We've got a customer who owns and runs glass towers and washes them with built-in wipers: a horizontal blade that two toothed belts pull up and down the facade. They do their own maintenance and pay for every repair. On tall buildings two of these systems sit one above the other, and we need the station between them. It has to drive the wiper below, keep the belts of the system above taut, and be the transom that closes the joint between the two rows of glass. Think 200 stations a year, at about 1,500 euros each in parts and assembly.

The facade is fixed. Belts are 970 mm apart, 12 mm wide, 8 mm pitch, steel-corded. Their two strands run 51 mm apart front to back, centred 60 mm behind the glass. Nothing may stand more than 20 mm outside the belts' middle. The transom face is 60 mm high, the joint between the panes 20 mm. You have 200 mm of depth behind the glass and 400 mm of height, transom included. Keep it under 15 kg without the long belts, because it gets carried up by hand. It's sheltered behind panels, but damp, and the belt ducts go from 0 to 50 °C.

Wiper, carriers and friction come to 165 N on both belts together. I want 400 N available for dirty glass, and 60 m of travel in under 20 minutes. Most runs are 60 m, some 80 m. Supply is 24 V, 60 W in steady running, from the building's cabinet, which also has to know where the wiper is and when it's at the top. A power cut must not let the wiper drop. If one side jams, nothing should break. The blade has to be levelled on site, and one fitter with hand tools should be able to do any repair without taking the transom out of the wall.

## Design

## What the belts and the building dictate

Strands 51 mm apart mean a pulley of 20 teeth: 20 × 8 / π = 50.9 mm pitch diameter, a lever of 25.5 mm.

- Wiper: 165 N × 25.5 mm = 4.2 N·m. Dirty glass: 400 N gives 10.2 N·m.
- Speed: 60 m in 20 minutes is 0.05 m/s, or 19 rpm.
- Heat: stainless steel cords grow about 16 µm per metre and kelvin, so 60 m over 50 K changes by 48 mm.

## Four choices that set the layout

| Question | Taken | Rejected, and why |
|---|---|---|
| Keeping the blade level | one motor, one cross shaft | two motors: a second gearmotor and reduction to buy, and one stalled motor tilts the blade |
| Motor position | above the shaft, with a belt reduction | in line: it needs 10.2 N·m and interrupts the shaft; behind: it reaches 102 + 26 = 128 mm, past the beam's rear edge at 108 mm |
| Belt tension | springs | weights: even 85 N a side is 17 kg in all; fixed idlers: 48 mm over 60 m changes the pull by about 560 N |
| End pulleys | overhung | a plate outside them needs 9.5 + 1 + 10 = 20.5 mm, and traps the belts |

## Drive: 5 N·m at the gearhead, 11.4 at the shaft

A bought 24 V planetary gearmotor gives 5 N·m at 63 rpm. Pulleys of 20 and 48 teeth make 5 × 2.4 × 0.95 = 11.4 N·m, or 448 N on the belts, at 26 rpm and 0.07 m/s. The 102 mm centres suit a catalogue belt of 380 mm. A jockey roller takes up its slack, so the centres stay fixed.

The small pulley's far end runs on a journal in the second plate. The gearhead then carries no more than about half the belt pull.

The motor's spring-applied brake holds 0.5 N·m at the rotor. The hanging wiper asks 4.2 / (50 × 2.4) = 0.035 N·m.

## Cross shaft: 12 mm, in four lengths

Each pulley sits 26 mm outside its bearing's middle. Springs, belt weight and half the wiper load it with 380 + 82 + 83 = 545 N. Bending is 545 × 26 / 170 = 83 MPa. On 80 m the belt weighs 109 N, which makes 87 MPa. The keyway's end, 17.5 mm from the belt's middle, sees 59 MPa; doubled for the notch, that is below the 200 MPa or so that cold-drawn 304 endures. A circlip and a distance tube keep the tower's bearings in, so no groove lies at the outer bearing, where bending peaks.

The wiper's 2.1 N·m a side twists the 740 mm to the far pulley by 0.01 rad. That is 0.25 mm at the belt, or 0.6 mm at 400 N, with the belts 970 mm apart, so 12 mm is stiff enough.

Keyed sleeves join the end shafts. A slit clamp joins the middle two; slackening it turns one end against the other and levels the blade.

The cabinet caps the motor at its rated 5 N·m, but the parts are sized for its 7 N·m peak. In a one-sided jam that becomes 16 N·m on one pulley. A sleeve key then sees 16,000 / 6 / (16 × 1.5) = 111 MPa, where the soft 304 sleeve yields at about 200. The pulley's load rises to 380 + 82 + 16 / 0.0255 = 1,090 N, which bends the end shaft with 1,090 × 26 / 170 = 167 MPa. With the twist on top it makes 186 MPa, close to the yield of soft 304, about 200 MPa. The end shafts are therefore cold-drawn 304, which yields at 350 MPa or more.

## Tension slides: 35 mm of float

Each idler rides on a block with two 10 mm rods and four dry bushes. The belt pulls 40 mm outside the rods, and the bushes' middles are 35 mm apart. The block binds only if friction exceeds 35 / (2 × 40) = 0.44.

Two springs a side press with 85 N at the bottom and 380 N at the top. The belt's own stretch adds about 25 mm to the float on 60 m, and the wiper's weight takes 7 mm. That covers (35 + 25 − 7) / 0.96 = 55 K, an estimate that rests on the cords' stiffness.

In a jam above, one strand carries 16 / 0.0255 = 627 N. With both strands loaded, the idler sees 2 × 627 − 82 = 1,170 N. A steel sleeve under the cap ends the travel and takes the 790 N that the springs don't, so the springs never go solid.

At its lowest, the idler is 58 mm above the drive shaft. The 56 mm flanges clear each other by 2 mm.

## The transom as frame and seal

The beam is a box 141 × 60 mm. Its front wall and an inner web lie at the edges of the 60 mm feet, so the 2.5 mm top wall is held up close to the load. Grooves for the gaskets and a channel for the joint strip are part of the section. At 1,650 mm² it weighs 4.1 kg; steel would weigh 12 kg, most of the 15 kg allowed. A folded sheet would need those grooves added. At 186 m a year, an extrusion die is the better spend.

## Materials and processes at 200 a year

| Pieces | Material | Process and what it asks |
|---|---|---|
| Beam | aluminium 6063-T6 | extruded, sawn, drilled; one constant section |
| Joint strip; lip and gaskets | PVC; EPDM | extruded; held by snap or squeeze |
| End plates, end dams | aluminium 5052-H32 | laser cut, flat |
| Tower brackets | aluminium 6061-T6 | sawn from an extruded angle, milled |
| Uprights, caps, reduction plates, jockey block | aluminium 6061-T6 | sawn flat bar, milled |
| Angle feet | aluminium 6063-T6 | sawn angle, milled |
| Slides | aluminium 6061-T6 | milled; both bush bores reamed in one set-up |
| Long-belt pulleys, flanges, spacers, lock discs | aluminium 6061-T6 | turned; tooth gaps and slits milled |
| Shafts, rods, axles, couplings, sleeves | stainless steel 304 | turned or ground bar, milled; end shafts from cold-drawn bar |
| Shims | stainless steel 304 | laser cut |
| Springs | 1.4310 wire | coiled, shot-peened, pressed solid once |
| Jockey roller | acetal | turned |

Bought: gearmotor with brake and encoder, reduction pulleys and belt, long belts, sealed 6201 and 6901 bearings, bushes, keys, circlips, rivet nuts, end switches and screws.

## Wires and end switches

The motor has two wires to a keyed plug. A second lead carries four encoder cores and two for the brake. An inductive switch in each tower bracket looks out between the strands for a steel flag on the carrier. It screws in from outside, and its 10 mm plug passes the tapped hole.

## Assembly and repair

1. Set the rivet nuts; close the beam with seals, strip and end plates.
2. Build the reduction on the bench, fit it on its shims, and add the couplings and long shaft.
3. Bring in the towers from the ends and align them in their slots.
4. Fit switches, wiper belts, rods, slides, springs and caps.
5. Raise each slide with its lifting screw, join the upper belt, release the screw, and level the blade.

For a repair, the wiper is first run down onto its buffers; if the motor is dead, the blade must be tied off instead. A forgotten rope would drop it, so each end shaft carries a slit disc that locks it at whatever angle it has stopped. Before a coupling is opened with the blade hanging, the fitter slackens both discs, turns each until its lock screw is uppermost, drives that screw to the bottom of a blind hole in the upright, and clamps the disc again. At 3.5 N·m the M5 clamp screw squeezes the shaft with 3,500 N. That holds 2 × 0.1 × 3,500 × 0.006 = 4.2 N·m, twice the wiper's 2.1 N·m a side. The couplings then slide aside along the neighbouring shafts, and four screws free the reduction as a unit.

## Check against the brief

- **Outside the belts' middle, 20 mm:** met, 14.5 mm.
- **Height, 400 mm:** met, 350 mm with the lifting screws at the top of their travel.
- **Depth behind the glass, 200 mm:** met, 168 mm.
- **Transom face and belt positions:** met, 60 mm and 970 mm; the strands run 50.9 mm apart, centred 60 mm behind the glass.
- **Joint, 20 mm:** met; the strip is 16 mm high. Tightness to rain is to be tested, and the panes' wind load on the beam worked out.
- **Mass, 15 kg:** the pieces add up to about 13.3 kg without long belts, which leaves 1.7 kg for the second brake. To be weighed.
- **Pull, 165 and 400 N:** met, 448 N.
- **60 m in 20 minutes:** met, 14.3 minutes.
- **24 V, 60 W:** to be worked out with the second brake's coil. Without it, 24 × (2.2 + 0.3) = 60 W for motor and brake at the full 448 N. Dirty glass at 400 N takes less, which leaves room for the sensors' 1 W. The torque cap keeps a jam within that too.
- **Position and top end:** met, by encoder and end switches. The encoder only counts steps, so if the cabinet loses its count, the wiper has to find the top switch again.
- **Power cut:** met by the motor's brake as long as the reduction belt holds. A broken belt is missed: the brake sits ahead of it and can't catch the wiper. The cross shaft needs a spring-applied brake of its own, which drops in when a sensor sees that shaft outrun the motor. Its catching torque and its coil's share of the 60 W have to be worked out.
- **One-sided jam:** missed at the clamp coupling, the rest to be tested. Keys, stops and end shafts are sized for it. By the lock discs' formula, the clamp coupling needs 16 / (2 × 0.1 × 0.006) = 13,300 N from two M4 screws a shaft, which yield at about 4,000 N each (A4-70). It would slip even at the capped 11.4 N·m and tilt the blade, so it needs larger screws or a positive lock. Open is the reduction belt. At the motor's peak that belt would pull 7 / 0.0159 = 440 N on strands set to 200 N each, and might jump teeth. So the cabinet caps the motor at its rated 5 N·m: the belt then pulls 5 / 0.0159 = 314 N, which leaves the slack strand 200 − 314 / 2 = 43 N. The test must include a sudden jam, where the rotor's momentum comes on top, and a loosely set belt: below 157 N a strand, the slack one has nothing left.
- **Taut from 0 to 50 °C:** to be tested. By estimate the slide floats from −2 to 54 °C on 60 m, but only from 5 to 51 °C on 80 m. Below that it stands on its stop and the belt alone stretches, with a pull that rises by about 56 N at 0 °C. The cords' stiffness has to be measured before release. Colder sites need shorter runs or a seasonal reset.
- **Damp:** not shown for the gearmotor, whose shaft is plain C45 steel. Its sealing, rust protection and rating at 50 °C have to be settled with the supplier. The other metal parts are stainless steel or aluminium.
- **Levelling on site:** met, at the clamp coupling, with the blade down on its buffers and the lock screws back in their discs. The second brake must sit on the reduction's side of that coupling, or neither end could be turned.
- **Any repair with the transom in place, by hand tools:** missed in part. Reduction and towers unscrew from above, but the pane gaskets can't be changed with the glass in, and pressed bearings and axles need a puller or press. The motor's screws lie behind its pulley, so a motor change means opening the reduction on a bench. Spare towers, slides and reductions come ready built, so that the fitter swaps them by hand and a workshop renews the worn parts. Could the pane gaskets wait until a pane is out?
- **1,500 euros:** not costed; quotes for parts and assembly have to come first. One motor, a catalogue reduction belt and one 60 × 10 mm bar for uprights, caps and reduction plates serve it; the second brake and its sensor add to the bill.

The drive is open and relies on the facade's panels as its guard. For work with them off, the cabinet gets a lockable switch for each system's motor and brakes. The fitter locks off this system and the one above, whose belts run over the idlers, so that nobody can start either.

The model that follows doesn't have the second brake yet. Please don't release the station before that brake and a stronger clamp coupling are in, and the cabinet has its torque cap and lockable switches.

design.py (build123d, millimetres) builds the pieces and their assembly, and ends with product, the parts list, where each made piece names the folder of its shop programs. Its other words: bodies: what moves as one, the first standing still; joins: how the copies of a body hold; joints: a tree, each at 0 in the pose drawn; holds_by: the pair that keeps a setting, or hand, or load; flexible: thin and springy; stops: copies that meet at the end of a range; couples: gears, screws, belts and cables; springs: their two ends; cables: drawn only; order: each copy with the way it comes from, and how far; show: about six seconds of the product at work; stands: false if it is held, hung or bolted down; mounted: what a wall, door or bench holds; set: formed after fitting; part_of: the larger machine; in_place: wound, tied or threaded where it sits; carries: the load of its use; yearly: how many are made in a year; spec: the ratings, loads, sizes and flows of such a product; drives: what moves each axis; tools: tool points with their payload. Part 1 of 2:

FILE: design.py
"""Drive and tension station of a built-in facade window cleaner.

A braked gearmotor turns a cross shaft whose two pulleys run the belts of the wiper below.
Two sprung slides keep the belts of the system above taut. All of it stands on a facade transom.
"""
import math

from build123d import *


# ---- Fits and threads
LEAD = 0.5  # lead-in chamfer
CLEAR = {4: 4.5, 5: 5.5, 6: 6.6}  # ISO 273 clearance holes
PITCH = {4: 0.7, 5: 0.8, 6: 1, 8: 1.25}
CORE = {4: 3.3, 5: 4.2, 6: 5, 8: 6.8}  # tap drills
HEAD = {4: 7, 5: 8.5, 6: 10}  # ISO 4762 heads
SINK = {5: 11.2, 6: 13.4}  # ISO 10642 heads
CROSS_SINK = 10.4  # ISO 7046 M5 heads, with a cross recess
WASHER_D, WASHER_T = 9, 1  # captive lock washer of an M5 screw
DOWEL_D, DOWEL_TIGHT, DOWEL_DRILL = 4, 3.98, 3.8  # ISO 2338 pins: slip hole, press hole, drill
DOWEL_PAIR = 4.02  # slip holes that take two pins at once

# ---- Beam: a transom extrusion; y and z of its section count from the shaft line and its own middle
BEAM_L, BEAM_H, WALL = 932, 60, 2.5
BOX_FRONT, BOX_BACK, FRONT_WALL = -33, 108, 3
WEB_Y = 30  # a web under the rear edge of the stations' feet
EDGE_R = 0.4  # corners of extruded sections
BEAD_Y, BEAD_Z = -35, (25, 28.5)  # drip bead on the front wall
RIB_Z, RIB_KNEE = (18.5, 21.5), -50  # gasket ribs
NOSE_Y, NOSE_Z = -58.5, (17, 19.5)
GROOVE_Y, GROOVE_Z, GROOVE_W, GROOVE_MOUTH = (-52, -54), 24, 5, 2.6  # gasket groove
LEG_Y, LEG_TOP = -56, 28.5
CHANNEL_Y, CHANNEL_OUT, CHANNEL_IN, CHANNEL_MOUTH = -60, 5, 2.7, 2.1  # middle channel, half heights
CATCH_Y, STOP_Y = -46, (-39, -41)
PORT_D, PORT_BOSS, PORT_MOUTH = 3.3, 7.5, 1.7  # screw ports for ST 4.2
PORTS = [(y, z) for y in (34, 88) for z in (-24.5, 24.5)]
SHEET_T, PLATE_LAP, PLATE_HOLE = 1.5, 1.2, 4.8  # end plates and dams
VENT_D, VENTS = 2.5, [(y, z) for y in (24, 77) for z in (-16, 16)]
DAM_GAP, DAM_Y = 0.35, -60.5  # a dam lies on wall and channel; sealant fills the gap at the ribs
DAM_RELIEF = 1  # round the strip's arms, so that they never bear on a dam
GASKET_Y, GASKET_Z, GASKET_L = -60, (20, 29.5), BEAM_L - 2 * SHEET_T - 0.4
STRIP_WEB, STRIP_FRONT, STRIP_H, STRIP_WALL = -71, -87.5, 16, 2.5
HEEL_T, HEEL_Z = 1.5, 3.6  # each arm ends in a heel that stands on the channel's face
TONGUE_T, TONGUE_ROOT, BARB = 4, -58.5, 0.3  # the tongue is solid where it enters the channel
TONGUE_SLIT = (2.2, 3, 2.4)  # between its legs at root, barbs and tips
TONGUE_PRESS, SNAP_PLAY = 0.2, 0.2  # each leg's preload in the channel's mouth; room before the barb and the tip
LIP_Y, LIP_BEAD, LIP_BORE, LIP_T, LIP_TIP = -78, 5.6, 3, 3.6, -88.5
LIP_SQUEEZE, GASKET_SQUEEZE = 0.5, 0.25  # a side, 16% in their grooves
RIVET_HOLE, RIVET_SINK = 9, 11  # countersunk M6 rivet nuts

# ---- Stations on the beam; heights count from its top face
FLAT_W, FLAT_T = 60, 10  # the bar of all plates
SHAFT_H, SHAFT_D, SHAFT_PLAY = 90, 12, 0.01
SHAFT_BEARING = (SHAFT_D, 32, 10)  # 6201
SEAT_D, SHOULDER_T, SHOULDER_D = 31.99, 1, 29  # 32 M7
KEEPER_T, KEEPER_CHAMFER = 1.5, 1  # a shoulder on the side where no circlip keeps the bearing
BOLT_Y, SLOT_Y = 22, (10, 23)  # holding-down screws and the ends of their slots
PAIR_Y = 20  # rods, spacers and the upright's screws

# ---- Towers, for the right-hand one
TOWER_X, FOOT_L, FOOT_T, BRACKET_H = 465, 80, 11, 113
FOOT_BOLTS_X = (391.5, 432)
BRACKET_HOLE_D, BRACKET_HOLE_R, BRACKET_HOLE_ANGLES = 4, 21, (-35, 35, 180)
UPRIGHT_X, UPRIGHT_L = 418, 228
UPRIGHT_THREAD, UPRIGHT_DRILLED = 12, 15
DOWEL_Y, DOWEL_DEEP = 8, 9
CAP_H, CAP_L = FOOT_T + UPRIGHT_L, 40
ROD_X, ROD_D, ROD_THREAD = 445, 9.96, 8
CAP_RODS = ROD_X - UPRIGHT_X + FLAT_T / 2
ROD_FOOT, ROD_HEAD = 10.5, 22  # threaded ends
ROD_EDGE, ROD_HOLE = 0.1, 8.2  # they leave 22 mm2 of shoulder under the cap: the lock nuts get 4 N m
RELIEF_D, RELIEF_W = 6.2, 2  # M8 thread relief
ROD_FLATS, ROD_FLATS_Z, ROD_FLATS_W = 8, 218, 8  # spanner flats
SLIDE_X, SLIDE_H, SLIDE_TRAVEL = (-8, 12), 50, 35  # x from the rods; all the stroke that the springs have: on 60 m centres it covers 55 K
SLIDE_HOLE_D, SLIDE_HOLE_Y, SLIDE_HOLE_Z = 3, 11.5, 17
BUSH_D, BUSH_L = 12, 15  # ISO 3547 bushes in H7 bores
LIFT_L, LIFT_THREAD = 100, 15  # the lifting screw is threaded to its head, and raises the slide all the way
POST_X, POST_Y = -6, 7  # from the rods' middle: the slide ends on a post that stands under the cap
STOP_L = CAP_H - BRACKET_H - SLIDE_H - SLIDE_TRAVEL  # its sleeve
STOP_D, STOP_BORE, STOP_SINK, STOP_GRIP = 11, 5.3, 8.8, 34  # the head of its M5 screw is sunk
STOP_THREAD, STOP_DRILLED = 7.3, 8.6  # in the cap
BOSS_D, BOSS_X, BOSS_Z = 24, 28, 35
SPRING_D, SPRING_WIRE, SPRING_COILS, SPRING_FREE = 15, 2, 15, 86  # a pair presses with 85 to 380 N
SPRING_GRADE = "EN 10270-3 1.4310 HS, 1850 MPa"  # stress-relieved, shot-peened, and pressed solid before its free length is gauged
SPRING_L = CAP_H - BRACKET_H - SLIDE_H
SWITCH_H, SWITCH_D, SWITCH_PITCH, SWITCH_L, SWITCH_OUT = 35, 12, 1, 30, 6  # an M12 x 1 end switch looks out between the strands
PIGTAIL_D, PIGTAIL_R = 3, 10  # its lead and the lead's bend
PIGTAIL_X = TOWER_X + SWITCH_OUT - SWITCH_L - PIGTAIL_R
M8_PLUG_D, M8_PLUG_L = 10, 28  # IEC 61076-2-104; it passes the switch's tapped hole
M8_PLUG_AT, M8_PLUG_WAY = (15, 62, 7), [0.6, 0.8, 0]  # on its short lead behind the tower, where the harness meets it

# ---- Long belts, HTD 8M (ISO 13050), and their pulleys
BELT_X, BELT_W, BELT_PITCH, STRAND_L = 485, 12, 8, 304
BELT_8M = (1.55, 0.69, 2.8, 2.3, 1.55, 3.4, 0.8)  # back, land, half root, half flank, flank depth, tooth depth, root radius
END_TEETH, END_OD, END_W = 20, 49.56, 19
END_R = END_TEETH * BELT_PITCH / (2 * math.pi)
GAP_DEPTH, GAP_R, GAP_FLARE, TIP_R = 3.6, 2.7, 12, 0.8  # tooth gaps, and the radius that clears the belt's tooth roots
FLANGE_D, FLANGE_T, FLANGE_EDGE, FLANGE_BORE, FLANGE_PRESS = 56, 3, 1.5, 41, 0.08
HUB_D, HUB_L = 38, 8
PULLEY_X = BELT_X - END_W / 2
KEY_W, KEY_L, KEY_SHAFT, KEY_HUB = 4, 20, 2.5, 1.8  # DIN 6885 A
KEY_FROM_END = KEY_L / 2 + 1.5  # on the gearmotor's shaft and in the sleeves
PULLEY_KEY, SLEEVE_KEY = (0, 1, 0), (-1, 0, 0)  # the ways that keys face; a sleeve's lie opposite its screws
DOG_D, DOG_L, DOG_HOLE, DOG_DEEP = 2.5, 2.25, 2.7, 2  # an ISO 4028 M4 dog point pins each drive pulley to its shaft
DOG_X = PULLEY_X - HUB_L / 2
CLIP_GROOVE, CLIP_SLOT, CLIP_T = 11.5, 1.1, 1  # DIN 471 12 x 1
RING_GROOVE, RING_SLOT, RING_T = 25.2, 1.3, 1.2  # DIN 472 24 x 1.2
IDLER_BEARING = (SHAFT_D, 24, 6)  # 6901
IDLER_SEAT, IDLER_BORE = 23.99, 21  # 24 M7
IDLER_SHOULDER = END_W / 2 - IDLER_BEARING[2]
AXLE_END = 499.5
AXLE_PRESS, AXLE_DEEP, COLLAR_D, DISTANCE_L, DISTANCE_BORE = 0.04, 17, 15, 4.5, 12.2
SHIELD_D, SHIELD_T = 22, 2.5  # the distance ring's brim covers the bearings

# ---- Reduction, HTD 5M (ISO 13050)
MOTOR_X, PLATE_GAP, PLATE_L = -233, 43, 234  # the gearhead's face
OUTER_X = MOTOR_X - PLATE_GAP - 2 * FLAT_T  # outer face of the bearing plate
SMALL_TEETH, LARGE_TEETH, LOOP_TEETH, LOOP_PITCH, LOOP_W, LOOP_X = 20, 48, 76, 5, 25, -269
CENTRES = 102  # the 380 mm belt goes on with 1.1 mm to spare, which the jockey roller takes up
SHIM_T = 0.5  # picked from 0.3 to 0.8 to bring the reduction in line with the towers
SEAT_H = SHAFT_H - SHIM_T  # heights on the plates count from the shims
MOTOR_H = SEAT_H + CENTRES
BELT_5M = (1.17, 0.57, 1.55, 1.4, 0.95, 2, 0)
SMALL_FLANGE, SMALL_HUB, LARGE_FLANGE, LARGE_HUB = 38, 24, 84, 36
WHEEL_W, WHEEL_RIM, WHEEL_HUB_L = 30, 1.5, 10
WHEEL_X, WHEEL_SCREW_Z = LOOP_X - WHEEL_W / 2, WHEEL_W + WHEEL_HUB_L / 2
JOURNAL_DEEP, JOURNAL_COLLAR = 17, WHEEL_X - OUTER_X - FLAT_T - KEEPER_T
SPACERS = [(224, -PAIR_Y), (224, PAIR_Y), (155, 0)]
SPACER_D, SPACER_THREAD, SPACER_DRILLED = 14, 15, 19
TOMMY_D, TOMMY_Z, TOMMY_DEEP = 3, 3.5, 2  # for a pin spanner
SPIGOT_D, SPIGOT_L, SPIGOT_DEEP = 9.98, 3, 3.5  # both ends of a spacer
SPIGOT_SEATS = (10, 10, 10.2)  # the upper two, H7, put the journal's bearing on the gearhead's axis
# The jockey roller bears on the back of the slack, rear strand. Pushed in with 60 N and clamped, it gives 200 N a strand
JOCKEY_D, JOCKEY_W, JOCKEY_RISE, JOCKEY_Y = 30, 27, 62, 34.4  # its axis, above and behind the cross shaft
JOCKEY_H, JOCKEY_TRAVEL = SEAT_H + JOCKEY_RISE, 4  # each way: for belts from 379.1 to 381.6 mm
JOCKEY_PLAY, JOCKEY_FLOAT, JOCKEY_SHANK, JOCKEY_HEAD = 0.15, 0.4, 10, 2  # of the roller on its axle; the axle's shank and head
BLOCK_H, BLOCK_T, BLOCK_Y = 30, 12, (-9, 21)  # the block that carries the axle, from its axis
BLOCK_SCREWS = [(-9, 15), (9, 15)]
ANGLE_H, ANGLE_L, ANGLE_T, ANGLE_BOLT_X = 40, 20, 5, 12.5
ANGLE_SCREWS = [(20, -15), (20, 15)]  # height, y
ANGLE_DOWEL, ANGLE_DOWEL_DEEP = (31, -5), 6
DRAIN_D, DRAIN = 4, (MOTOR_H - 10.5, 21.5)
PRY_D, PRY_L, MOTOR_PRY_H, FOOT_PRY_H = 4, 5, 197, 29  # notches to lever off the gearhead and the dowelled foot

# ---- Gearmotor, 52 mm planetary head; a 46 x 25 spring-applied brake lies in the rear of its can
MOTOR_D, MOTOR_L, MOTOR_SEAMS = 52, 192.5, (6, 60, 66.5, 73, 186)
PILOT_D, PILOT_H, PILOT_DEEP, MOTOR_HOLE, MOTOR_PCD = 32, 3, 3.5, 28, 40
MOTOR_BOLTS = [(MOTOR_PCD / 2 * c, MOTOR_PCD / 2 * s) for c, s in ((1, 0), (0, 1), (-1, 0), (0, -1))]
OUTPUT_L, MOTOR_THREAD = 32, 10
ENCODER_W, ENCODER_L, ENCODER_DROP, OUTLET_Z, OUTLET_DROP = 30, 18.5, 30, 6.5, 33
WIRE_Y, WIRE_Z, WIRE_D, WIRE_L, PLUG = -21, -11, 2.2, 92, (12, 4.5, 10)

# ---- Cross shaft
SLEEVE_X, CLAMP_X, SHAFT_END, SHAFT_GAP = 345, -156, 498.5, 1
COUPLING_L, SLEEVE_D, SLEEVE_SCREW_Z = 45, 20, 15  # the wall is as high as an M5 nut: its screws get 2.5 N m
SHAFT_FLAT, SHAFT_FLAT_W = 5, 8  # from the axis
CLAMP_D, CLAMP_SLIT, CLAMP_SCREW_Y, CLAMP_SEAT, CLAMP_SINK = 30, 1.6, 9.5, 4.5, 8
CLAMP_SCREWS_Z = (-17, -6.5, 6.5, 17)
END_SHAFT_X, MID_SHAFT_X, LONG_SHAFT_X = (x + SHAFT_GAP / 2 for x in (SLEEVE_X, -SLEEVE_X, CLAMP_X))
END_SHAFT_L = SHAFT_END - END_SHAFT_X
MID_SHAFT_L = CLAMP_X + SLEEVE_X - SHAFT_GAP
LONG_SHAFT_L = SLEEVE_X - CLAMP_X - SHAFT_GAP
FLAT_FROM_END = SLEEVE_SCREW_Z - SHAFT_GAP / 2
END_KEY_X, MID_KEY_X = 477.5, -255.5
LINE_FLOAT = 0.25  # each way at the circlips that locate the shaft line; it takes the flat bars' tolerance
CLIPS_X = (OUTER_X - SHOULDER_T - LINE_FLOAT - CLIP_SLOT, MOTOR_X + SHOULDER_T + LINE_FLOAT)
# A circlip and a tube keep a tower's bearings in, so that the shaft has no groove where its pulley bends it most
END_FLOAT, TUBE_D, TUBE_BORE = 0.5, 14, 12.1
TOWER_CLIP_X = UPRIGHT_X + FLAT_T / 2 + KEEPER_T + END_FLOAT
TUBE_L = TOWER_X - FLAT_T - SHOULDER_T - END_FLOAT - TOWER_CLIP_X - CLIP_SLOT
NECK_D, NECK_Z = 18, TOWER_X - SHOULDER_T + END_FLOAT - PULLEY_X  # the drive pulley's neck faces the outer bearing's inner ring
# A slit disc on each end shaft locks a hanging wiper: turned until its lock screw faces the upright's blind hole, and clamped again
LOCK_D, LOCK_T, LOCK_GAP, LOCK_R, LOCK_HOLE, LOCK_DEEP = 52, 12, 1.5, 21, 6, 4
LOCK_SEAT, LOCK_SCREW_Y, LOCK_SINK = 5, 11, 9.5  # its clamp screw gets 3.5 N m
LOCK_X = UPRIGHT_X - FLAT_T / 2 - LOCK_GAP - LOCK_T

# ---- Levels above the cut ends of the lower belts
SHAFT_Z = STRAND_L
BEAM_TOP = SHAFT_Z - SHAFT_H
BEAM_Z = BEAM_TOP - BEAM_H / 2
PLATE_Z = BEAM_TOP + SHIM_T
MOTOR_Z = PLATE_Z + MOTOR_H
IDLER_H = BRACKET_H + BOSS_Z

# ---- Ratings
MOTOR_RPM, MOTOR_NM, MOTOR_PEAK_NM, BELT_EFFICIENCY = 63, 5, 7, 0.95  # the cabinet caps the motor at 5 N m; the parts are sized for its peak
RATIO = LARGE_TEETH / SMALL_TEETH
WIPER_PULL = 165
BELT_TENSION, BELT_WEIGHT, JAM_PULL = 380, 82, 1170  # newtons on one pulley: springs at full travel; a 120 m loop; an idler whose belt takes all the peak torque

SIDES = (-1, 1)
UP = (Align.CENTER, Align.CENTER, Align.MIN)
DOWN = (Align.CENTER, Align.CENTER, Align.MAX)


# ---- Features that several pieces share

def half_section(points):
    """The sketch of a turned shape, from (radius, z) corners."""
    with BuildSketch(Plane.XZ) as half:
        with BuildLine():
            Polyline(*points, close=True)
        make_face()
    return half.sketch


def both_halves(points):
    """An outline and its mirror image below it."""
    return [*points, *[(y, -z) for y, z in reversed(points)]]


def lead_in(d):
    """Chamfers the mouth of a bore."""
    Cone(d / 2, d / 2 + LEAD, LEAD, align=DOWN, mode=Mode.SUBTRACT)


def bore(d, depth):
    Cylinder(d / 2, depth, align=DOWN, mode=Mode.SUBTRACT)


def seat(d, depth):
    bore(d, depth)
    lead_in(d)


def bearing_seat(shoulder=SHOULDER_T):
    seat(SEAT_D, FLAT_T - shoulder)
    bore(SHOULDER_D, FLAT_T)


def keeper_seat():
    bearing_seat(KEEPER_T)
    with Locations((0, 0, -FLAT_T)):
        Cone(SHOULDER_D / 2 + KEEPER_CHAMFER, SHOULDER_D / 2, KEEPER_CHAMFER, align=UP, mode=Mode.SUBTRACT)


def countersunk(size, depth, head):
    bore(CLEAR[size], depth)
    Cone(0, head / 2, head / 2, align=DOWN, mode=Mode.SUBTRACT)


def foot_slots(rows):
    """Slots that let a station be aligned across the beam."""
    with BuildSketch() as slots:
        with Locations([(x, side * sum(SLOT_Y) / 2) for x in rows for side in SIDES]):
            SlotCenterToCenter(SLOT_Y[1] - SLOT_Y[0], CLEAR[6], rotation=90)
    return slots.sketch


def stud(shoulder, way, length):
    """Corners of an M8 stud, from its tip to its shoulder."""
    r, neck, tip = ROD_THREAD / 2, RELIEF_D / 2, shoulder + way * length
    return [(0, tip), (r - 1, tip), (r, tip - way), (r, shoulder + way * RELIEF_W), (neck, shoulder + way * RELIEF_W), (neck, shoulder)]


def shaft_section(length):
    r = (SHAFT_D - SHAFT_PLAY) / 2  # 12 g6
    return half_section([(0, 0), (r - LEAD, 0), (r, LEAD), (r, length - LEAD), (r - LEAD, length), (0, length)])


def screw_flat(z):
    with Locations((SHAFT_FLAT, 0, z)):
        Box(SHAFT_D, SHAFT_D, SHAFT_FLAT_W, align=(Align.MIN, Align.CENTER, Align.CENTER), mode=Mode.SUBTRACT)


def key_floor(z, way=PULLEY_KEY):
    return Plane(Vector(0, 0, z) + Vector(way) * (SHAFT_D / 2 - KEY_SHAFT), x_dir=(0, 0, 1), z_dir=way)


def keyseat(z, way=PULLEY_KEY):
    with BuildSketch(key_floor(z, way)) as slot:
        SlotOverall(KEY_L, KEY_W)
    return slot.sketch


def hub_keyway(way=PULLEY_KEY):
    with Locations(key_floor(0, way)):
        Box(100, KEY_W, KEY_SHAFT + KEY_HUB, align=UP, mode=Mode.SUBTRACT)


# ---- Beam

def make_beam():
    top = BEAM_H / 2
    mouth = (GROOVE_Z - GROOVE_MOUTH / 2, GROOVE_Z + GROOVE_MOUTH / 2)
    roof = GROOVE_Z + GROOVE_W / 2
    bead = [(BOX_FRONT, BEAD_Z[1]), (BEAD_Y, BEAD_Z[1]), (BEAD_Y, BEAD_Z[0]), (BOX_FRONT, BEAD_Z[0])]
    leg = [(BOX_FRONT, RIB_Z[1]), (RIB_KNEE, RIB_Z[1]), (RIB_KNEE, LEG_TOP), (LEG_Y, LEG_TOP)]
    groove = [(LEG_Y, mouth[1]), (GROOVE_Y[1], mouth[1]), (GROOVE_Y[1], roof), (GROOVE_Y[0], roof),
              (GROOVE_Y[0], roof - GROOVE_W), (GROOVE_Y[1], roof - GROOVE_W), (GROOVE_Y[1], mouth[0]), (LEG_Y, mouth[0])]
    nose = [(LEG_Y, NOSE_Z[1]), (NOSE_Y, NOSE_Z[1]), (NOSE_Y, NOSE_Z[0]), (GROOVE_Y[1], NOSE_Z[0]), (RIB_KNEE, RIB_Z[0]), (BOX_FRONT, RIB_Z[0])]
    channel = [(BOX_FRONT, CHANNEL_OUT), (CHANNEL_Y, CHANNEL_OUT), (CHANNEL_Y, CHANNEL_MOUTH), (CATCH_Y, CHANNEL_MOUTH), (CATCH_Y, CHANNEL_IN),
               (STOP_Y[1], CHANNEL_IN)]
    with BuildPart() as beam:
        with BuildSketch(Plane.YZ.offset(-BEAM_L / 2)) as profile:
            Polygon(*both_halves([(BOX_BACK, top), (BOX_FRONT, top), *bead, *leg, *groove, *nose, *channel]), align=None)
            Polygon(*both_halves([(BOX_BACK - WALL, top - WALL), (BOX_FRONT + FRONT_WALL, top - WALL)]), align=None, mode=Mode.SUBTRACT)
            with Locations((WEB_Y, 0)):
                Rectangle(WALL, BEAM_H - WALL)
            Polygon(*both_halves([(BOX_FRONT, CHANNEL_IN), (STOP_Y[0], CHANNEL_IN)]), align=None, mode=Mode.SUBTRACT)
            fillet([corner for corner in profile.vertices() if abs(corner.X - CATCH_Y) > 0.1], EDGE_R)  # the catch stays sharp
            with Locations([(y - PORT_BOSS / 4, z + math.copysign(PORT_BOSS / 4, z)) for y, z in PORTS[:2]]):
                Rectangle(PORT_BOSS / 2, PORT_BOSS / 2)  # solid between the front ports, the web and the wall
            with Locations(PORTS):
                Circle(PORT_BOSS / 2)
                Circle(PORT_D / 2, mode=Mode.SUBTRACT)
            with Locations([(y, z - math.copysign(PORT_BOSS / 2, z)) for y, z in PORTS]):
                Rectangle(PORT_MOUTH, PORT_BOSS, mode=Mode.SUBTRACT)
        extrude(amount=BEAM_L)
        with Locations([(x, y, top) for x, y in holding_down()]):
            bore(RIVET_HOLE, WALL)
            Cone(RIVET_HOLE / 2, RIVET_SINK / 2, (RIVET_SINK - RIVET_HOLE) / 2, align=DOWN, mode=Mode.SUBTRACT)
    return beam.part


def holding_down():
    """Where the towers and the reduction are screwed to the beam."""
    rows = [side * x for side in SIDES for x in FOOT_BOLTS_X] + [OUTER_X - ANGLE_BOLT_X, MOTOR_X + ANGLE_BOLT_X]
    return [(x, side * BOLT_Y) for x in sorted(rows) for side in SIDES]


def make_end_plate():
    high = BEAM_H / 2 - WALL + PLATE_LAP
    with BuildPart() as plate:
        with BuildSketch() as flat:
            Polygon(*both_halves([(BOX_BACK - WALL + PLATE_LAP, high), (BOX_FRONT + FRONT_WALL - PLATE_LAP, high)]), align=None)
            fillet(flat.vertices(), 1)
            with Locations(PORTS):
                Circle(PLATE_HOLE / 2, mode=Mode.SUBTRACT)
            with Locations(VENTS):
                Circle(VENT_D / 2, mode=Mode.SUBTRACT)
        extrude(amount=SHEET_T)
    return plate.part


def make_end_dam():
    """Closes the two drainage channels on one side of the strip."""
    g = DAM_GAP
    wall, low, heel, arm = BOX_FRONT, CHANNEL_OUT, CHANNEL_Y + DAM_RELIEF, STRIP_H / 2 + DAM_RELIEF
    with BuildPart() as dam:
        with BuildSketch():
            Polygon((DAM_Y, arm), (heel, arm), (heel, low), (wall - LEAD, low), (wall, low + LEAD),
                    (wall, RIB_Z[0] - g), (RIB_KNEE, RIB_Z[0] - g), (GROOVE_Y[1], NOSE_Z[0] - g),
                    (NOSE_Y - g, NOSE_Z[0] - g), (NOSE_Y - g, NOSE_Z[1] + g), (LEG_Y - g, NOSE_Z[1] + g), (LEG_Y - g, LEG_TOP + g),
                    (RIB_KNEE + g, LEG_TOP + g), (RIB_KNEE + g, RIB_Z[1] + g), (wall, RIB_Z[1] + g), (wall, BEAD_Z[0] - g),
                    (BEAD_Y - g, BEAD_Z[0] - g), (BEAD_Y - g, BEAM_H / 2), (DAM_Y, BEAM_H / 2), align=None)
        extrude(amount=SHEET_T)
    return dam.part


def make_front_strip():
    high, tongue, heel = STRIP_H / 2, TONGUE_T / 2, CHANNEL_Y - HEEL_T
    tip, catch, grip = STOP_Y[1] - SNAP_PLAY, CATCH_Y + SNAP_PLAY, CHANNEL_MOUTH + TONGUE_PRESS
    slit = [(y, width / 2) for y, width in zip((TONGUE_ROOT, catch, tip), TONGUE_SLIT)]
    leg = [(tip, tongue), (catch + 0.5, grip + BARB), (catch, grip + BARB), (catch, grip), (TONGUE_ROOT, tongue), (STRIP_WEB, tongue)]
    arm = [(STRIP_WEB, high - STRIP_WALL), (heel, high - STRIP_WALL), (heel, HEEL_Z), (CHANNEL_Y, HEEL_Z), (CHANNEL_Y, high), (STRIP_FRONT, high)]
    with BuildPart() as strip:
        with BuildSketch(Plane.YZ.offset(-BEAM_L / 2)):
            Polygon(*both_halves([*slit, *leg, *arm]), align=None)
            with Locations((LIP_Y, 0)):
                Circle(LIP_BEAD / 2, mode=Mode.SUBTRACT)
                Rectangle(LIP_Y - LIP_TIP, LIP_T, align=(Align.MAX, Align.CENTER), mode=Mode.SUBTRACT)
        extrude(amount=BEAM_L)
    return strip.part


def make_lip():
    with BuildPart() as lip:
        with BuildSketch(Plane.YZ.offset(-BEAM_L / 2)):
            Polygon(*both_halves([(LIP_Y, LIP_T / 2), (STRIP_FRONT, LIP_T / 2), (LIP_TIP, 0.5)]), align=None)
            with Locations((LIP_Y, 0)):
                Circle(LIP_BEAD / 2 + LIP_SQUEEZE)
                Circle(LIP_BORE / 2, mode=Mode.SUBTRACT)
        extrude(amount=BEAM_L)
    return lip.part


def make_gasket():
    neck, foot, heel = GROOVE_MOUTH / 2 + GASKET_SQUEEZE, GROOVE_W / 2 - 0.4, GROOVE_Y[0] - 0.3
    low, high = (z - GROOVE_Z for z in GASKET_Z)
    with BuildPart() as gasket:
        with BuildSketch(Plane.YZ.offset(-GASKET_L / 2)) as profile:
            Polygon((GASKET_Y, low), (LEG_Y, low), (LEG_Y, -neck), (GROOVE_Y[1], -neck), (GROOVE_Y[1], -foot), (heel, -1),
                    (heel, 1), (GROOVE_Y[1], foot), (GROOVE_Y[1], neck), (LEG_Y, neck), (LEG_Y, high), (GASKET_Y, high), align=None)
            fillet(profile.vertices().group_by(Axis.X)[0], 1)
        extrude(amount=GASKET_L)
    return gasket.part


# ---- Towers

def bracket_holes():
    """Height and y of the three small holes round the outer bearing."""
    return [(SHAFT_H + BRACKET_HOLE_R * math.cos(math.radians(a)), BRACKET_HOLE_R * math.sin(math.radians(a))) for a in BRACKET_HOLE_ANGLES]


def make_tower_bracket():
    """The origin is on the outer corner."""
    underside = Plane.XY.rotated((180, 0, 0))
    inner_face = Plane((-FLAT_T, 0, 0), x_dir=(0, 0, 1), z_dir=(-1, 0, 0))
    with BuildPart() as bracket:
        with BuildSketch(Plane.XZ.offset(-FLAT_W / 2)) as profile:
            Polygon((0, 0), (0, BRACKET_H), (-FLAT_T, BRACKET_H), (-FLAT_T, FOOT_T), (-FOOT_L, FOOT_T), (-FOOT_L, 0), align=None)
            fillet(profile.vertices().group_by(Axis.Y)[-1], EDGE_R)  # the foot is milled square
        extrude(amount=FLAT_W)
        extrude(foot_slots([x - TOWER_X for x in FOOT_BOLTS_X]), amount=FOOT_T, mode=Mode.SUBTRACT)
        with Locations(inner_face):
            with Locations((SHAFT_H, 0)):
                bearing_seat()
            with Locations(bracket_holes()):
                bore(BRACKET_HOLE_D, FLAT_T)
            with Locations((SWITCH_H, 0)):
                bore(SWITCH_D, FLAT_T)
        with Locations(underside):
            with Locations([(ROD_X - TOWER_X, side * PAIR_Y) for side in SIDES]):
                bore(ROD_THREAD, FOOT_T)
            with Locations([(UPRIGHT_X - TOWER_X, side * PAIR_Y) for side in SIDES]):
                countersunk(5, FOOT_T, SINK[5])
            with Locations([(UPRIGHT_X - TOWER_X, side * DOWEL_Y) for side in SIDES]):
                bore(DOWEL_TIGHT, FOOT_T)
    return bracket.part


def flat_bar(length):
    Box(length, FLAT_W, FLAT_T, align=(Align.MIN, Align.CENTER, Align.MAX))


def make_upright():
    """Its length runs along x, from the foot."""
    foot, head = Plane.ZY, Plane((UPRIGHT_L, 0, 0), x_dir=(0, 0, 1), z_dir=(1, 0, 0))
    with BuildPart() as upright:
        flat_bar(UPRIGHT_L)
        with Locations((SHAFT_H - FOOT_T, 0)):
            keeper_seat()
        with Locations(Location((SHAFT_H - FOOT_T + LOCK_R, 0, -FLAT_T), (180, 0, 0))):  # for the lock screw
            bore(LOCK_HOLE, LOCK_DEEP)
        with Locations(foot, head), Locations([(-FLAT_T / 2, side * PAIR_Y) for side in SIDES]):
            bore(5, UPRIGHT_THREAD)
            bore(CORE[5], UPRIGHT_DRILLED)
        with Locations(foot), Locations([(-FLAT_T / 2, side * DOWEL_Y) for side in SIDES]):
            bore(DOWEL_PAIR, DOWEL_DEEP)
    return upright.part


def make_cap():
    with BuildPart() as cap:
        flat_bar(CAP_L)
        with Locations([(FLAT_T / 2, side * PAIR_Y) for side in SIDES]):
            bore(CLEAR[5], FLAT_T)
        with Locations((CAP_RODS, 0)):
            bore(CLEAR[6], FLAT_T)
        with Locations([(CAP_RODS, side * PAIR_Y) for side in SIDES]):
            bore(ROD_HOLE, FLAT_T)
        with Locations(Location((CAP_RODS + POST_X, POST_Y, -FLAT_T), (180, 0, 0))):
            bore(5, STOP_THREAD)
            bore(CORE[5], STOP_DRILLED)
    return cap.part


def make_guide_rod():
    r = ROD_D / 2
    with BuildPart() as rod:
        revolve(half_section([*stud(0, -1, ROD_FOOT), (r - ROD_EDGE, 0), (r, ROD_EDGE), (r, UPRIGHT_L - ROD_EDGE), (r - ROD_EDGE, UPRIGHT_L),
                              *reversed(stud(UPRIGHT_L, 1, ROD_HEAD))]), Axis.Z)
        with Locations([(0, side * (ROD_FLATS + ROD_D) / 2, ROD_FLATS_Z) for side in SIDES]):
            Box(ROD_D, ROD_D, ROD_FLATS_W, mode=Mode.SUBTRACT)
    return rod.part


def make_slide():
    """The origin is on the underside, between the rods."""
    with BuildPart() as slide:
        with Locations((sum(SLIDE_X) / 2, 0)):
            Box(SLIDE_X[1] - SLIDE_X[0], FLAT_W, SLIDE_H, align=UP)
        with Locations(Plane.YZ.offset(BOSS_X)), Locations((0, BOSS_Z)):
            Cylinder(BOSS_D / 2, BOSS_X - SLIDE_X[1], align=DOWN)
            seat(SHAFT_D, AXLE_DEEP + 1)
            bore(SHAFT_D - 0.2, AXLE_DEEP + 2)
        with Locations([(0, side * PAIR_Y, SLIDE_H) for side in SIDES]):
            seat(BUSH_D, SLIDE_H)
        with Locations((0, 0, SLIDE_H)):
            bore(6, LIFT_THREAD)
        with Locations(Plane.XY.rotated((180, 0, 0))):
            bore(CLEAR[6], SLIDE_H - LIFT_THREAD)
            with Locations([(0, side * PAIR_Y) for side in SIDES]):
                lead_in(BUSH_D)
        with Locations(Plane.YZ), Locations([(side * SLIDE_HOLE_Y, SLIDE_HOLE_Z) for side in SIDES]):
            Hole(SLIDE_HOLE_D / 2)
    return slide.part


def make_stop_sleeve():
    with BuildPart() as sleeve:
        Cylinder(STOP_D / 2, STOP_L, align=UP)
        with Locations((0, 0, STOP_L)):
            CounterBoreHole(STOP_BORE / 2, STOP_SINK / 2, STOP_L - STOP_GRIP)
    return sleeve.part


def make_spring():
    with BuildPart() as spring:
        Cylinder(SPRING_D / 2, SPRING_L, align=UP)
        Hole(SPRING_D / 2 - SPRING_WIRE)
    return spring.part


def pressed_end(depth):
    """Corners of a 12 mm shank that is pressed into an H7 bore up to its collar."""
    r = (SHAFT_D + AXLE_PRESS) / 2
    return [(0, -depth), (r - 0.4, -depth), (r, 1 - depth), (r, 0), (COLLAR_D / 2, 0)]


def axle_steps():
    """Along the idler axle: the end of its collar, its circlip groove, and its tip."""
    start = ROD_X + BOSS_X
    return BELT_X - IDLER_BEARING[2] - start, BELT_X + IDLER_BEARING[2] + DISTANCE_L - start, AXLE_END - start


def clip_groove(z):
    return half_section([(CLIP_GROOVE / 2, z), (SHAFT_D, z), (SHAFT_D, z + CLIP_SLOT), (CLIP_GROOVE / 2, z + CLIP_SLOT)])


def make_idler_axle():
    collar, groove, tip = axle_steps()
    r = (SHAFT_D - SHAFT_PLAY) / 2
    with BuildPart() as axle:
        revolve(half_section([*pressed_end(AXLE_DEEP), (COLLAR_D / 2, collar), (r, collar), (r, tip - LEAD), (r - LEAD, tip), (0, tip)]), Axis.Z)
        revolve(clip_groove(groove), Axis.Z, mode=Mode.SUBTRACT)
    return axle.part


def make_distance_ring():
    with BuildPart() as ring:
        Cylinder(COLLAR_D / 2, DISTANCE_L, align=UP)
        with Locations((0, 0, DISTANCE_L)):
            Cylinder(SHIELD_D / 2, SHIELD_T, align=DOWN)
        Hole(DISTANCE_BORE / 2)
    return ring.part


def tooth_gap():
    """Half an 8M gap about the x axis: start, middle and end of the tip's radius, start of the root's arc, and root."""
    a, root = math.radians(GAP_FLARE), END_OD / 2 - GAP_DEPTH
    rise = (GAP_R + TIP_R - (root + GAP_R) * math.sin(a)) / (END_OD / 2 - TIP_R)
    crest, flank = a + math.asin(rise), a - math.pi / 2
    x, y = (END_OD / 2 - TIP_R) * math.cos(crest), (END_OD / 2 - TIP_R) * math.sin(crest)
    tip = [(x + TIP_R * math.cos(turn), y + TIP_R * math.sin(turn)) for turn in (crest, (crest + flank) / 2, flank)]
    return *tip, (root + GAP_R * (1 - math.sin(a)), GAP_R * math.cos(a)), (root, 0)


def tooth_gaps():
    crest, tip, flank, touch, root = tooth_gap()
    with BuildSketch() as gap:
        with BuildLine():
            Polyline((FLANGE_D / 2, 0), (FLANGE_D / 2, crest[1]), crest)
            ThreePointArc(crest, tip, flank)
            Line(flank, touch)
            mirror(about=Plane.XZ)
            ThreePointArc((touch[0], -touch[1]), root, touch)
        make_face()
    with BuildSketch() as gaps:
        with PolarLocations(0, END_TEETH, 180 / END_TEETH):
            add(gap.sketch)
    return gaps.sketch


def pulley_rim():
    """Corners of the toothed rim between its two flange seats."""
    r, tips = (FLANGE_BORE + FLANGE_PRESS) / 2, END_OD / 2
    return [(r - 0.3, 0), (r, 0.3), (r, FLANGE_T), (tips, FLANGE_T), (tips, END_W - FLANGE_T), (r, END_W - FLANGE_T), (r, END_W - 0.3), (r - 0.3, END_W)]


def make_drive_pulley():
    r, neck, hub = SHAFT_D / 2, NECK_D / 2, HUB_D / 2
    with BuildPart() as pulley:
        revolve(half_section([(r, NECK_Z + LEAD), (r + LEAD, NECK_Z), (neck, NECK_Z), (neck, -HUB_L), (hub - LEAD, -HUB_L), (hub, LEAD - HUB_L), (hub, 0),
                              *pulley_rim(), (r + LEAD, END_W), (r, END_W - LEAD)]), Axis.Z)
        extrude(tooth_gaps(), amount=END_W, mode=Mode.SUBTRACT)
        hub_keyway()
        with Locations(Plane((0, hub, -HUB_L / 2), z_dir=(0, 1, 0))):  # set screw on the key
            bore(4, hub - r - KEY_HUB)
        with Locations(radial(DOG_X - PULLEY_X, hub, SLEEVE_KEY)):  # dog screw
            bore(4, hub)
    return pulley.part


def make_idler_pulley():
    r, ring = IDLER_SEAT / 2, END_W - IDLER_SHOULDER
    with BuildPart() as pulley:
        revolve(half_section([(IDLER_BORE / 2, 0), *pulley_rim(), (r + LEAD, END_W), (r, END_W - LEAD),
                              (r, ring + RING_SLOT), (RING_GROOVE / 2, ring + RING_SLOT), (RING_GROOVE / 2, ring), (r, ring),
                              (r, IDLER_SHOULDER), (IDLER_BORE / 2, IDLER_SHOULDER)]), Axis.Z)
        extrude(tooth_gaps(), amount=END_W, mode=Mode.SUBTRACT)
    return pulley.part


def make_flange():
    """The bevel faces the belt."""
    r, rim = FLANGE_BORE / 2, FLANGE_D / 2
    with BuildPart() as flange:
        revolve(half_section([(r, 0), (rim, 0), (rim, FLANGE_EDGE), (END_OD / 2, FLANGE_T), (r, FLANGE_T)]), Axis.Z)
    return flange.part


# ---- Cross shaft

def make_end_shaft():
    with BuildPart() as shaft:
        revolve(shaft_section(END_SHAFT_L), Axis.Z)
        revolve(clip_groove(TOWER_CLIP_X - END_SHAFT_X), Axis.Z, mode=Mode.SUBTRACT)
        screw_flat(FLAT_FROM_END)
        extrude(keyseat(KEY_FROM_END, SLEEVE_KEY), amount=KEY_W, mode=Mode.SUBTRACT)
        extrude(keyseat(END_KEY_X - END_SHAFT_X), amount=KEY_W, mode=Mode.SUBTRACT)
        with Locations(radial(DOG_X - END_SHAFT_X, SHAFT_D / 2, SLEEVE_KEY)):
            bore(DOG_HOLE, DOG_DEEP)
    return shaft.part


def make_distance_tube():
    with BuildPart() as tube:
        Cylinder(TUBE_D / 2, TUBE_L, align=UP)
        Hole(TUBE_BORE / 2)
    return tube.part


def make_lock_disc():
    """Its face at z = LOCK_T looks at the upright."""
    with BuildPart() as disc:
        Cylinder(LOCK_D / 2, LOCK_T, align=UP)
        chamfer(disc.edges().filter_by(GeomType.CIRCLE), LEAD)
        with Locations((0, 0, LOCK_T)):
            seat(SHAFT_D, LOCK_T)
        with Locations((0, -LOCK_R, LOCK_T)):
            bore(5, LOCK_T)
        with Locations(Plane.YZ.offset(LOCK_SEAT)), Locations((LOCK_SCREW_Y, LOCK_T / 2)):
            Cylinder(LOCK_SINK / 2, LOCK_D, align=UP, mode=Mode.SUBTRACT)
            bore(CLEAR[5], LOCK_SEAT)
            bore(5, LOCK_D)
        Box(CLAMP_SLIT, LOCK_D, LOCK_T, align=(Align.CENTER, Align.MIN, Align.MIN), mode=Mode.SUBTRACT)
    return disc.part


def make_reduction_shaft():
    with BuildPart() as shaft:
        revolve(shaft_section(MID_SHAFT_L), Axis.Z)
        for x in CLIPS_X:
            revolve(clip_groove(x - MID_SHAFT_X), Axis.Z, mode=Mode.SUBTRACT)
        screw_flat(FLAT_FROM_END)
        extrude(keyseat(KEY_FROM_END, SLEEVE_KEY), amount=KEY_W, mode=Mode.SUBTRACT)
        extrude(keyseat(MID_KEY_X - MID_SHAFT_X), amount=KEY_W, mode=Mode.SUBTRACT)
    return shaft.part


def make_long_shaft():
    with BuildPart() as shaft:
        revolve(shaft_section(LONG_SHAFT_L), Axis.Z)
        screw_flat(LONG_SHAFT_L - FLAT_FROM_END)
        extrude(keyseat(LONG_SHAFT_L - KEY_FROM_END, SLEEVE_KEY), amount=KEY_W, mode=Mode.SUBTRACT)
    return shaft.part


def coupling_section(d):
    r, end = SHAFT_D / 2, COUPLING_L / 2
    return half_section(both_halves([(d / 2, end - 0.3), (d / 2 - 0.3, end), (r + LEAD, end), (r, end - LEAD)]))


def make_sleeve_coupling():
    with BuildPart() as sleeve:
        revolve(coupling_section(SLEEVE_D), Axis.Z)
        hub_keyway(SLEEVE_KEY)
        with Locations(Plane.YZ.offset(SLEEVE_D / 2)), Locations([(0, side * SLEEVE_SCREW_Z) for side in SIDES]):
            bore(5, SLEEVE_D / 2)
    return sleeve.part


def make_clamp_coupling():
    half = (Align.CENTER, Align.MIN, Align.CENTER)
    with BuildPart() as clamp:
        revolve(coupling_section(CLAMP_D), Axis.Z)
        with Locations(Plane.YZ.offset(CLAMP_SEAT)), Locations([(CLAMP_SCREW_Y, z) for z in CLAMP_SCREWS_Z]):
            Cylinder(CLAMP_SINK / 2, CLAMP_D, align=UP, mode=Mode.SUBTRACT)
            bore(CLEAR[4], CLAMP_SEAT)
            bore(4, CLAMP_D)
        Box(CLAMP_SLIT, CLAMP_D, COUPLING_L, align=half, mode=Mode.SUBTRACT)
        Box(CLAMP_D + 2, CLAMP_D, CLAMP_SLIT, align=half, mode=Mode.SUBTRACT)  # each shaft is clamped by itself
    return clamp.part


# ---- Reduction; a plate's height runs along x, and its outer face is z = 0

def plate_blank():
    flat_bar(PLATE_L)
    with Locations((SEAT_H, 0)):
        bearing_seat()
    for at, d in zip(SPACERS, SPIGOT_SEATS):
        with Locations(Location((*at, -FLAT_T), (180, 0, 0))):
            seat(d, SPIGOT_DEEP)
    with Locations(ANGLE_SCREWS):
        bore(5, FLAT_T)
    with Locations(ANGLE_DOWEL):
        bore(DOWEL_TIGHT, ANGLE_DOWEL_DEEP)
        bore(DOWEL_DRILL, ANGLE_DOWEL_DEEP + 1)


def pry_notch(height, side):
    with Locations(Plane((height, side * (FLAT_W / 2 - PRY_L), 0), z_dir=(0, side, 0))):
        Cylinder(PRY_D / 2, PRY_L, align=UP, mode=Mode.SUBTRACT)
        Sphere(PRY_D / 2, mode=Mode.SUBTRACT)


def jockey_screws():
    """Where the jockey block's screws pass the motor plate, each in the middle of its slot."""
    return [(JOCKEY_H + x, y - JOCKEY_Y) for x, y in BLOCK_SCREWS]


def make_motor_plate():
    with BuildPart() as plate:
        plate_blank()
        pry_notch(MOTOR_PRY_H, 1)
        with Locations((MOTOR_H, 0)):
            seat(PILOT_D, PILOT_DEEP)  # H7 for the gearhead's pilot
            bore(MOTOR_HOLE, FLAT_T)
        with Locations(Location((MOTOR_H, 0, -FLAT_T), (180, 0, 0))), Locations(MOTOR_BOLTS):
            countersunk(5, FLAT_T, CROSS_SINK)
        with Locations(SPACERS):
            countersunk(6, FLAT_T, SINK[6])
        with BuildSketch(), Locations(jockey_screws()):
            SlotCenterToCenter(2 * JOCKEY_TRAVEL, CLEAR[5], rotation=90)
        extrude(amount=-FLAT_T, mode=Mode.SUBTRACT)
        with Locations(DRAIN):
            bore(DRAIN_D, FLAT_T)
    return plate.part


def make_bearing_plate():
    with BuildPart() as plate:
        plate_blank()
        pry_notch(FOOT_PRY_H, -1)
        with Locations(Location((MOTOR_H, 0, -FLAT_T), (180, 0, 0))):
            keeper_seat()
        with Locations(SPACERS):
            bore(CLEAR[6], FLAT_T)
    return plate.part


def make_angle_foot():
    with BuildPart() as angle:
        with BuildSketch(Plane.XZ.offset(-FLAT_W / 2)):
            Polygon((0, 0), (ANGLE_L, 0), (ANGLE_L, ANGLE_T), (ANGLE_T, ANGLE_T), (ANGLE_T, ANGLE_H), (0, ANGLE_H), align=None)
        extrude(amount=FLAT_W)
        extrude(foot_slots([ANGLE_BOLT_X]), amount=ANGLE_T, mode=Mode.SUBTRACT)
        with Locations(along_x(ANGLE_T, 0)):
            with Locations(ANGLE_SCREWS):
                countersunk(5, ANGLE_T, CROSS_SINK)
            with Locations(ANGLE_DOWEL):
                bore(DOWEL_D, ANGLE_T)
    return angle.part


def make_shim():
    """Lies under a plate and its foot, and slides out past the slackened screws."""
    with BuildPart() as shim:
        with BuildSketch() as flat:
            Polygon(*both_halves([(ANGLE_L, FLAT_W / 2), (-FLAT_T, FLAT_W / 2)]), align=None)
            fillet(flat.vertices(), 1)
            with Locations([(0, side * BOLT_Y) for side in SIDES]):
                SlotCenterToCenter(2 * ANGLE_BOLT_X, CLEAR[6], mode=Mode.SUBTRACT)
        extrude(amount=SHIM_T)
    return shim.part


def spigot(shoulder, way):
    """Corners of a spacer's end, from its tip to its shoulder."""
    r, tip = SPIGOT_D / 2, shoulder + way * SPIGOT_L
    return [(0, tip), (r - 0.3, tip), (r, tip - way * 0.3), (r, shoulder), (SPACER_D / 2, shoulder)]


def make_spacer():
    with BuildPart() as spacer:
        revolve(half_section([*spigot(0, -1), *reversed(spigot(PLATE_GAP, 1))]), Axis.Z)
        with Locations(Pos(0, 0, PLATE_GAP + SPIGOT_L), Location((0, 0, -SPIGOT_L), (180, 0, 0))):
            bore(6, SPACER_THREAD)
            bore(CORE[6], SPACER_DRILLED)
        with Locations(radial(TOMMY_Z, SPACER_D / 2, (0, -1, 0))):
            bore(TOMMY_D, TOMMY_DEEP)
    return spacer.part


def make_jockey_block():
    """Its back, z = 0, lies on the motor plate."""
    with BuildPart() as block:
        with Locations((0, sum(BLOCK_Y) / 2)):
            Box(BLOCK_H, BLOCK_Y[1] - BLOCK_Y[0], BLOCK_T, align=DOWN)
        with Locations(Location((0, 0, -BLOCK_T), (180, 0, 0))):
            seat(JOCKEY_SHANK, BLOCK_T)
        with Locations(BLOCK_SCREWS):
            bore(5, BLOCK_T)
    return block.part


def make_jockey_axle():
    """Pressed into the block up to its shoulder, z = 0."""
    shank, r, tip, head = (JOCKEY_SHANK + AXLE_PRESS) / 2, (SHAFT_D - JOCKEY_PLAY) / 2, 1 - BLOCK_T, JOCKEY_W + JOCKEY_FLOAT
    with BuildPart() as axle:
        revolve(half_section([(0, tip), (shank - 0.4, tip), (shank, tip + 1), (shank, 0), (r, 0), (r, head),
                              (COLLAR_D / 2, head), (COLLAR_D / 2, head + JOCKEY_HEAD), (0, head + JOCKEY_HEAD)]), Axis.Z)
    return axle.part


def make_jockey_roller():
    with BuildPart() as roller:
        Cylinder(JOCKEY_D / 2, JOCKEY_W, align=UP)
        Hole(SHAFT_D / 2)
        chamfer(roller.edges().filter_by(GeomType.CIRCLE), LEAD)
    return roller.part


def make_journal():
    """Carries the far end of the motor pulley."""
    r, tip = (SHAFT_D - SHAFT_PLAY) / 2, JOURNAL_COLLAR + SHAFT_BEARING[2]
    with BuildPart() as journal:
        revolve(half_section([*pressed_end(JOURNAL_DEEP), (COLLAR_D / 2, JOURNAL_COLLAR), (r, JOURNAL_COLLAR),
                              (r, tip - LEAD), (r - LEAD, tip), (0, tip)]), Axis.Z)
    return journal.part


# ---- Bought drive parts

def toothed_side(at, form, pitch, teeth):
    """Edges of a row of round teeth; at(s, h) is the point s along the pitch line and h outside it."""
    _, land, root, flank, knee, depth, r = form
    steep = math.atan2(knee, root - flank)
    blend = [(root + r * (math.tan(steep / 2) - math.sin(turn)), r * (1 - math.cos(turn))) for turn in (0, steep / 2, steep)]
    edges, last = [], at(0, -land)
    for k in range(teeth):
        s = (k + 0.5) * pitch
        near, far = ([at(s + side * u, -land - h) for u, h in (*blend, (flank, knee))] for side in SIDES)
        edges += [Edge.make_line(last, near[0]), Edge.make_three_point_arc(near[3], at(s, -land - depth), far[3])]
        edges += [Edge.make_line(*half[2:]) for half in (near, far)]
        edges += [Edge.make_three_point_arc(*half[:3]) for half in (near, far) if r]
        last = far[0]
    return [*edges, Edge.make_line(last, at(teeth * pitch, -land))]

def make_long_belt():
    """The end of a 120 m loop: half a turn round the origin, and two strands along +x."""
    wrap, back, land = math.pi * END_R, *BELT_8M[:2]
    length = 2 * STRAND_L + wrap

    def at(s, h):
        turn = min(max(s - STRAND_L, 0), wrap) / END_R
        run = max(STRAND_L - s, s - STRAND_L - wrap, 0)
        return run - (END_R + h) * math.sin(turn), (END_R + h) * math.cos(turn)

    with BuildPart() as belt:
        with BuildSketch(Plane.XY.offset(-BELT_W / 2)):
            with BuildLine():
                add(toothed_side(at, BELT_8M, BELT_PITCH, round(length / BELT_PITCH)))
                Polyline(at(length, -land), at(length, back), at(STRAND_L + wrap, back))
                ThreePointArc(at(STRAND_L + wrap, back), at(length / 2, back), at(STRAND_L, back))
                Polyline(at(STRAND_L, back), at(0, back), at(0, -land))
            make_face()
        extrude(amount=BELT_W)
    return belt.part


def loop_runs():
    """The reduction belt runs onto the small pulley, the jockey roller and the large pulley in turn.
    For each: its centre and pitch radius (negative on the belt's back), the belt's heading, its free span, and its wrap."""
    large, small = (n * LOOP_PITCH / (2 * math.pi) for n in (LARGE_TEETH, SMALL_TEETH))
    wheels = [(CENTRES, 0, small), (JOCKEY_RISE, -JOCKEY_Y, -JOCKEY_D / 2 - BELT_5M[0]), (0, 0, large)]
    steps = [[b - a for a, b in zip(wheels[k - 1], wheel)] for k, wheel in enumerate(wheels)]
    spans = [math.sqrt(x * x + y * y - r * r) for x, y, r in steps]
    headings = [math.atan2(y, x) + math.atan2(r, span) for (x, y, r), span in zip(steps, spans)]
    return [(x, y, r, heading, span, (heading - onward) * r % abs(2 * math.pi * r))
            for (x, y, r), heading, onward, span in zip(wheels, headings, [*headings[1:], headings[0]], spans)]


def make_reduction_belt():
    """The large pulley turns about the origin, the small one at x = CENTRES."""
    runs, back = loop_runs(), BELT_5M[0]
    length = sum(span + wrap for *_, span, wrap in runs)

    def at(s, h):
        for x, y, r, heading, span, wrap in runs:
            turn, ahead = heading - max(s - span, 0) / r, min(s - span, 0)
            s -= span + wrap
            if s < 0:
                break
        return x - (r + h) * math.sin(turn) + ahead * math.cos(turn), y + (r + h) * math.cos(turn) + ahead * math.sin(turn)

    with BuildPart() as belt:
        with BuildSketch(Plane.XY.offset(-LOOP_W / 2)):
            with BuildLine():
                s = 0
                for *_, span, wrap in runs:
                    Line(at(s, back), at(s + span, back))
                    ThreePointArc(at(s + span, back), at(s + span + wrap / 2, back), at(s + span + wrap, back))
                    s += span + wrap
            make_face()
            with BuildLine():
                add(toothed_side(at, BELT_5M, length / LOOP_TEETH, LOOP_TEETH))
            make_face(mode=Mode.SUBTRACT)
        extrude(amount=LOOP_W)
    return belt.part


def make_timing_pulley(teeth, flange_d, hub_d):
    tips = teeth * LOOP_PITCH / (2 * math.pi) - BELT_5M[1]
    *_, heading, span, _ = loop_runs()[0]
    first_gap = 90 + math.degrees(heading) + (0.5 + (span / LOOP_PITCH if teeth == SMALL_TEETH else 0)) * 360 / teeth  # in mesh with the front strand
    with BuildPart() as pulley:
        with BuildSketch():
            Circle(tips)
            with PolarLocations(tips, teeth, first_gap):
                SlotOverall(4.4, 3.2, mode=Mode.SUBTRACT)
        extrude(amount=WHEEL_W)
        with Locations((0, 0, 0), (0, 0, WHEEL_W - WHEEL_RIM)):
            Cylinder(flange_d / 2, WHEEL_RIM, align=UP)
        with Locations((0, 0, WHEEL_W + WHEEL_HUB_L)):
            Cylinder(hub_d / 2, WHEEL_HUB_L, align=DOWN)
            seat(SHAFT_D, WHEEL_W + WHEEL_HUB_L)
        with Locations(Plane.XY.rotated((180, 0, 0))):
            lead_in(SHAFT_D)
        hub_keyway()
        with Locations([Plane((0, 0, WHEEL_SCREW_Z), z_dir=way) for way in ((1, 0, 0), (0, 1, 0))]):
            Cylinder(2.5, hub_d, align=UP, mode=Mode.SUBTRACT)
    return pulley.part


def make_gearmotor():
    """The mounting face is z = 0 and the motor runs to +z."""
    with BuildPart() as motor:
        Cylinder(MOTOR_D / 2, MOTOR_L, align=UP)
        chamfer(motor.edges().filter_by(GeomType.CIRCLE), LEAD)
        with BuildSketch([Plane.XY.offset(z - 0.3) for z in MOTOR_SEAMS]):
            Circle(MOTOR_D / 2)
            Circle(MOTOR_D / 2 - 0.6, mode=Mode.SUBTRACT)
        extrude(amount=0.6, mode=Mode.SUBTRACT)
        Cylinder(PILOT_D / 2 - 0.02, PILOT_H, align=DOWN)
        with Locations(MOTOR_BOLTS):
            Cylinder(2.5, MOTOR_THREAD, align=UP, mode=Mode.SUBTRACT)
        Cylinder(SHAFT_D / 2 + 0.03, 2 * MOTOR_THREAD, mode=Mode.SUBTRACT)
    return motor.part


def make_output_shaft():
    with BuildPart() as shaft:
        revolve(shaft_section(OUTPUT_L + MOTOR_THREAD), Axis.Z)
        extrude(keyseat(KEY_FROM_END), amount=KEY_W, mode=Mode.SUBTRACT)
    return shaft.part


def make_encoder():
    with BuildPart() as encoder:
        with BuildSketch() as cover:
            Rectangle(ENCODER_DROP, ENCODER_W, align=(Align.MAX, Align.CENTER))
            chamfer(cover.vertices().group_by(Axis.X)[0], 7)
            Circle(ENCODER_W / 2)
        extrude(amount=ENCODER_L)
        with Locations((-OUTLET_DROP, 0, OUTLET_Z)):
            Box(OUTLET_DROP - ENCODER_DROP, 9, 3, align=(Align.MIN, Align.CENTER, Align.CENTER))
    return encoder.part


def make_motor_plug():
    with BuildPart() as plug:
        Box(*PLUG, align=(Align.MIN, Align.CENTER, Align.CENTER))
        with BuildSketch(Plane.YZ.offset(PLUG[0])):  # one square and one round pole key it
            with Locations((0, 2.2)):
                Rectangle(3.2, 3.2)
            with Locations((0, -2.2)):
                Circle(1.6)
        extrude(amount=-7, mode=Mode.SUBTRACT)
    return plug.part


def make_end_switch():
    with BuildPart() as switch:
        Cylinder(SWITCH_D / 2, SWITCH_L, align=UP)
        chamfer(switch.edges().filter_by(GeomType.CIRCLE), LEAD)
    return switch.part


def make_switch_plug():
    """The lead enters at z = 0; the three pins stand unevenly, which keys it."""
    r, nose = M8_PLUG_D / 2, M8_PLUG_L - 6.5
    with BuildPart() as plug:
        revolve(half_section([(0, 0), (3, 0), (r, 8), (r, nose), (4, nose), (4, M8_PLUG_L), (0, M8_PLUG_L)]), Axis.Z)
        with BuildSketch(Plane.XY.offset(M8_PLUG_L)):
            Circle(2.8)
            with PolarLocations(1.7, 3, 0, 270):
                Circle(0.5, mode=Mode.SUBTRACT)
        extrude(amount=nose - M8_PLUG_L, mode=Mode.SUBTRACT)
    return plug.part


# ---- Standard parts

def hex_socket(z, across):
    with BuildSketch(Plane.XY.offset(z)) as socket:
        RegularPolygon(across / 2, 6, major_radius=False)
    return socket.sketch


def make_cap_screw(d, length):
    head, key = HEAD[d] / 2, d - 1
    with BuildPart() as screw:
        revolve(half_section([(0, -length), (d / 2 - LEAD, -length), (d / 2, LEAD - length), (d / 2, 0),
                              (head, 0), (head, d - LEAD), (head - LEAD, d), (0, d)]), Axis.Z)
        extrude(hex_socket(d, key), amount=-0.55 * d, mode=Mode.SUBTRACT)
    return screw.part


def make_washer_screw(d, length):
    """A cap screw with a captive, ribbed lock washer; z = 0 is the washer's face."""
    with BuildPart() as screw:
        with BuildSketch():
            Circle(WASHER_D / 2)
            with PolarLocations(WASHER_D / 2, 12):
                Rectangle(0.8, 0.8, mode=Mode.SUBTRACT)
        extrude(amount=WASHER_T)
        add(Pos(0, 0, WASHER_T) * make_cap_screw(d, length))
    return screw.part


def sunk_section(d, length, head):
    return half_section([(0, -length), (d / 2 - LEAD, -length), (d / 2, LEAD - length), (d / 2, (d - head) / 2), (head / 2, 0), (0, 0)])


def cross_recess(z, across):
    with BuildSketch(Plane.XY.offset(z)) as recess:
        Rectangle(across, 1)
        Rectangle(1, across)
    return recess.sketch


def make_countersunk_screw(d, length):
    with BuildPart() as screw:
        revolve(sunk_section(d, length, SINK[d]), Axis.Z)
        extrude(hex_socket(0, d - 2), amount=-0.44 * d, mode=Mode.SUBTRACT)
    return screw.part


def make_cross_screw(d, length):
    with BuildPart() as screw:
        revolve(sunk_section(d, length, CROSS_SINK), Axis.Z)
        extrude(cross_recess(0, 5.2), amount=-2, mode=Mode.SUBTRACT)
    return screw.part
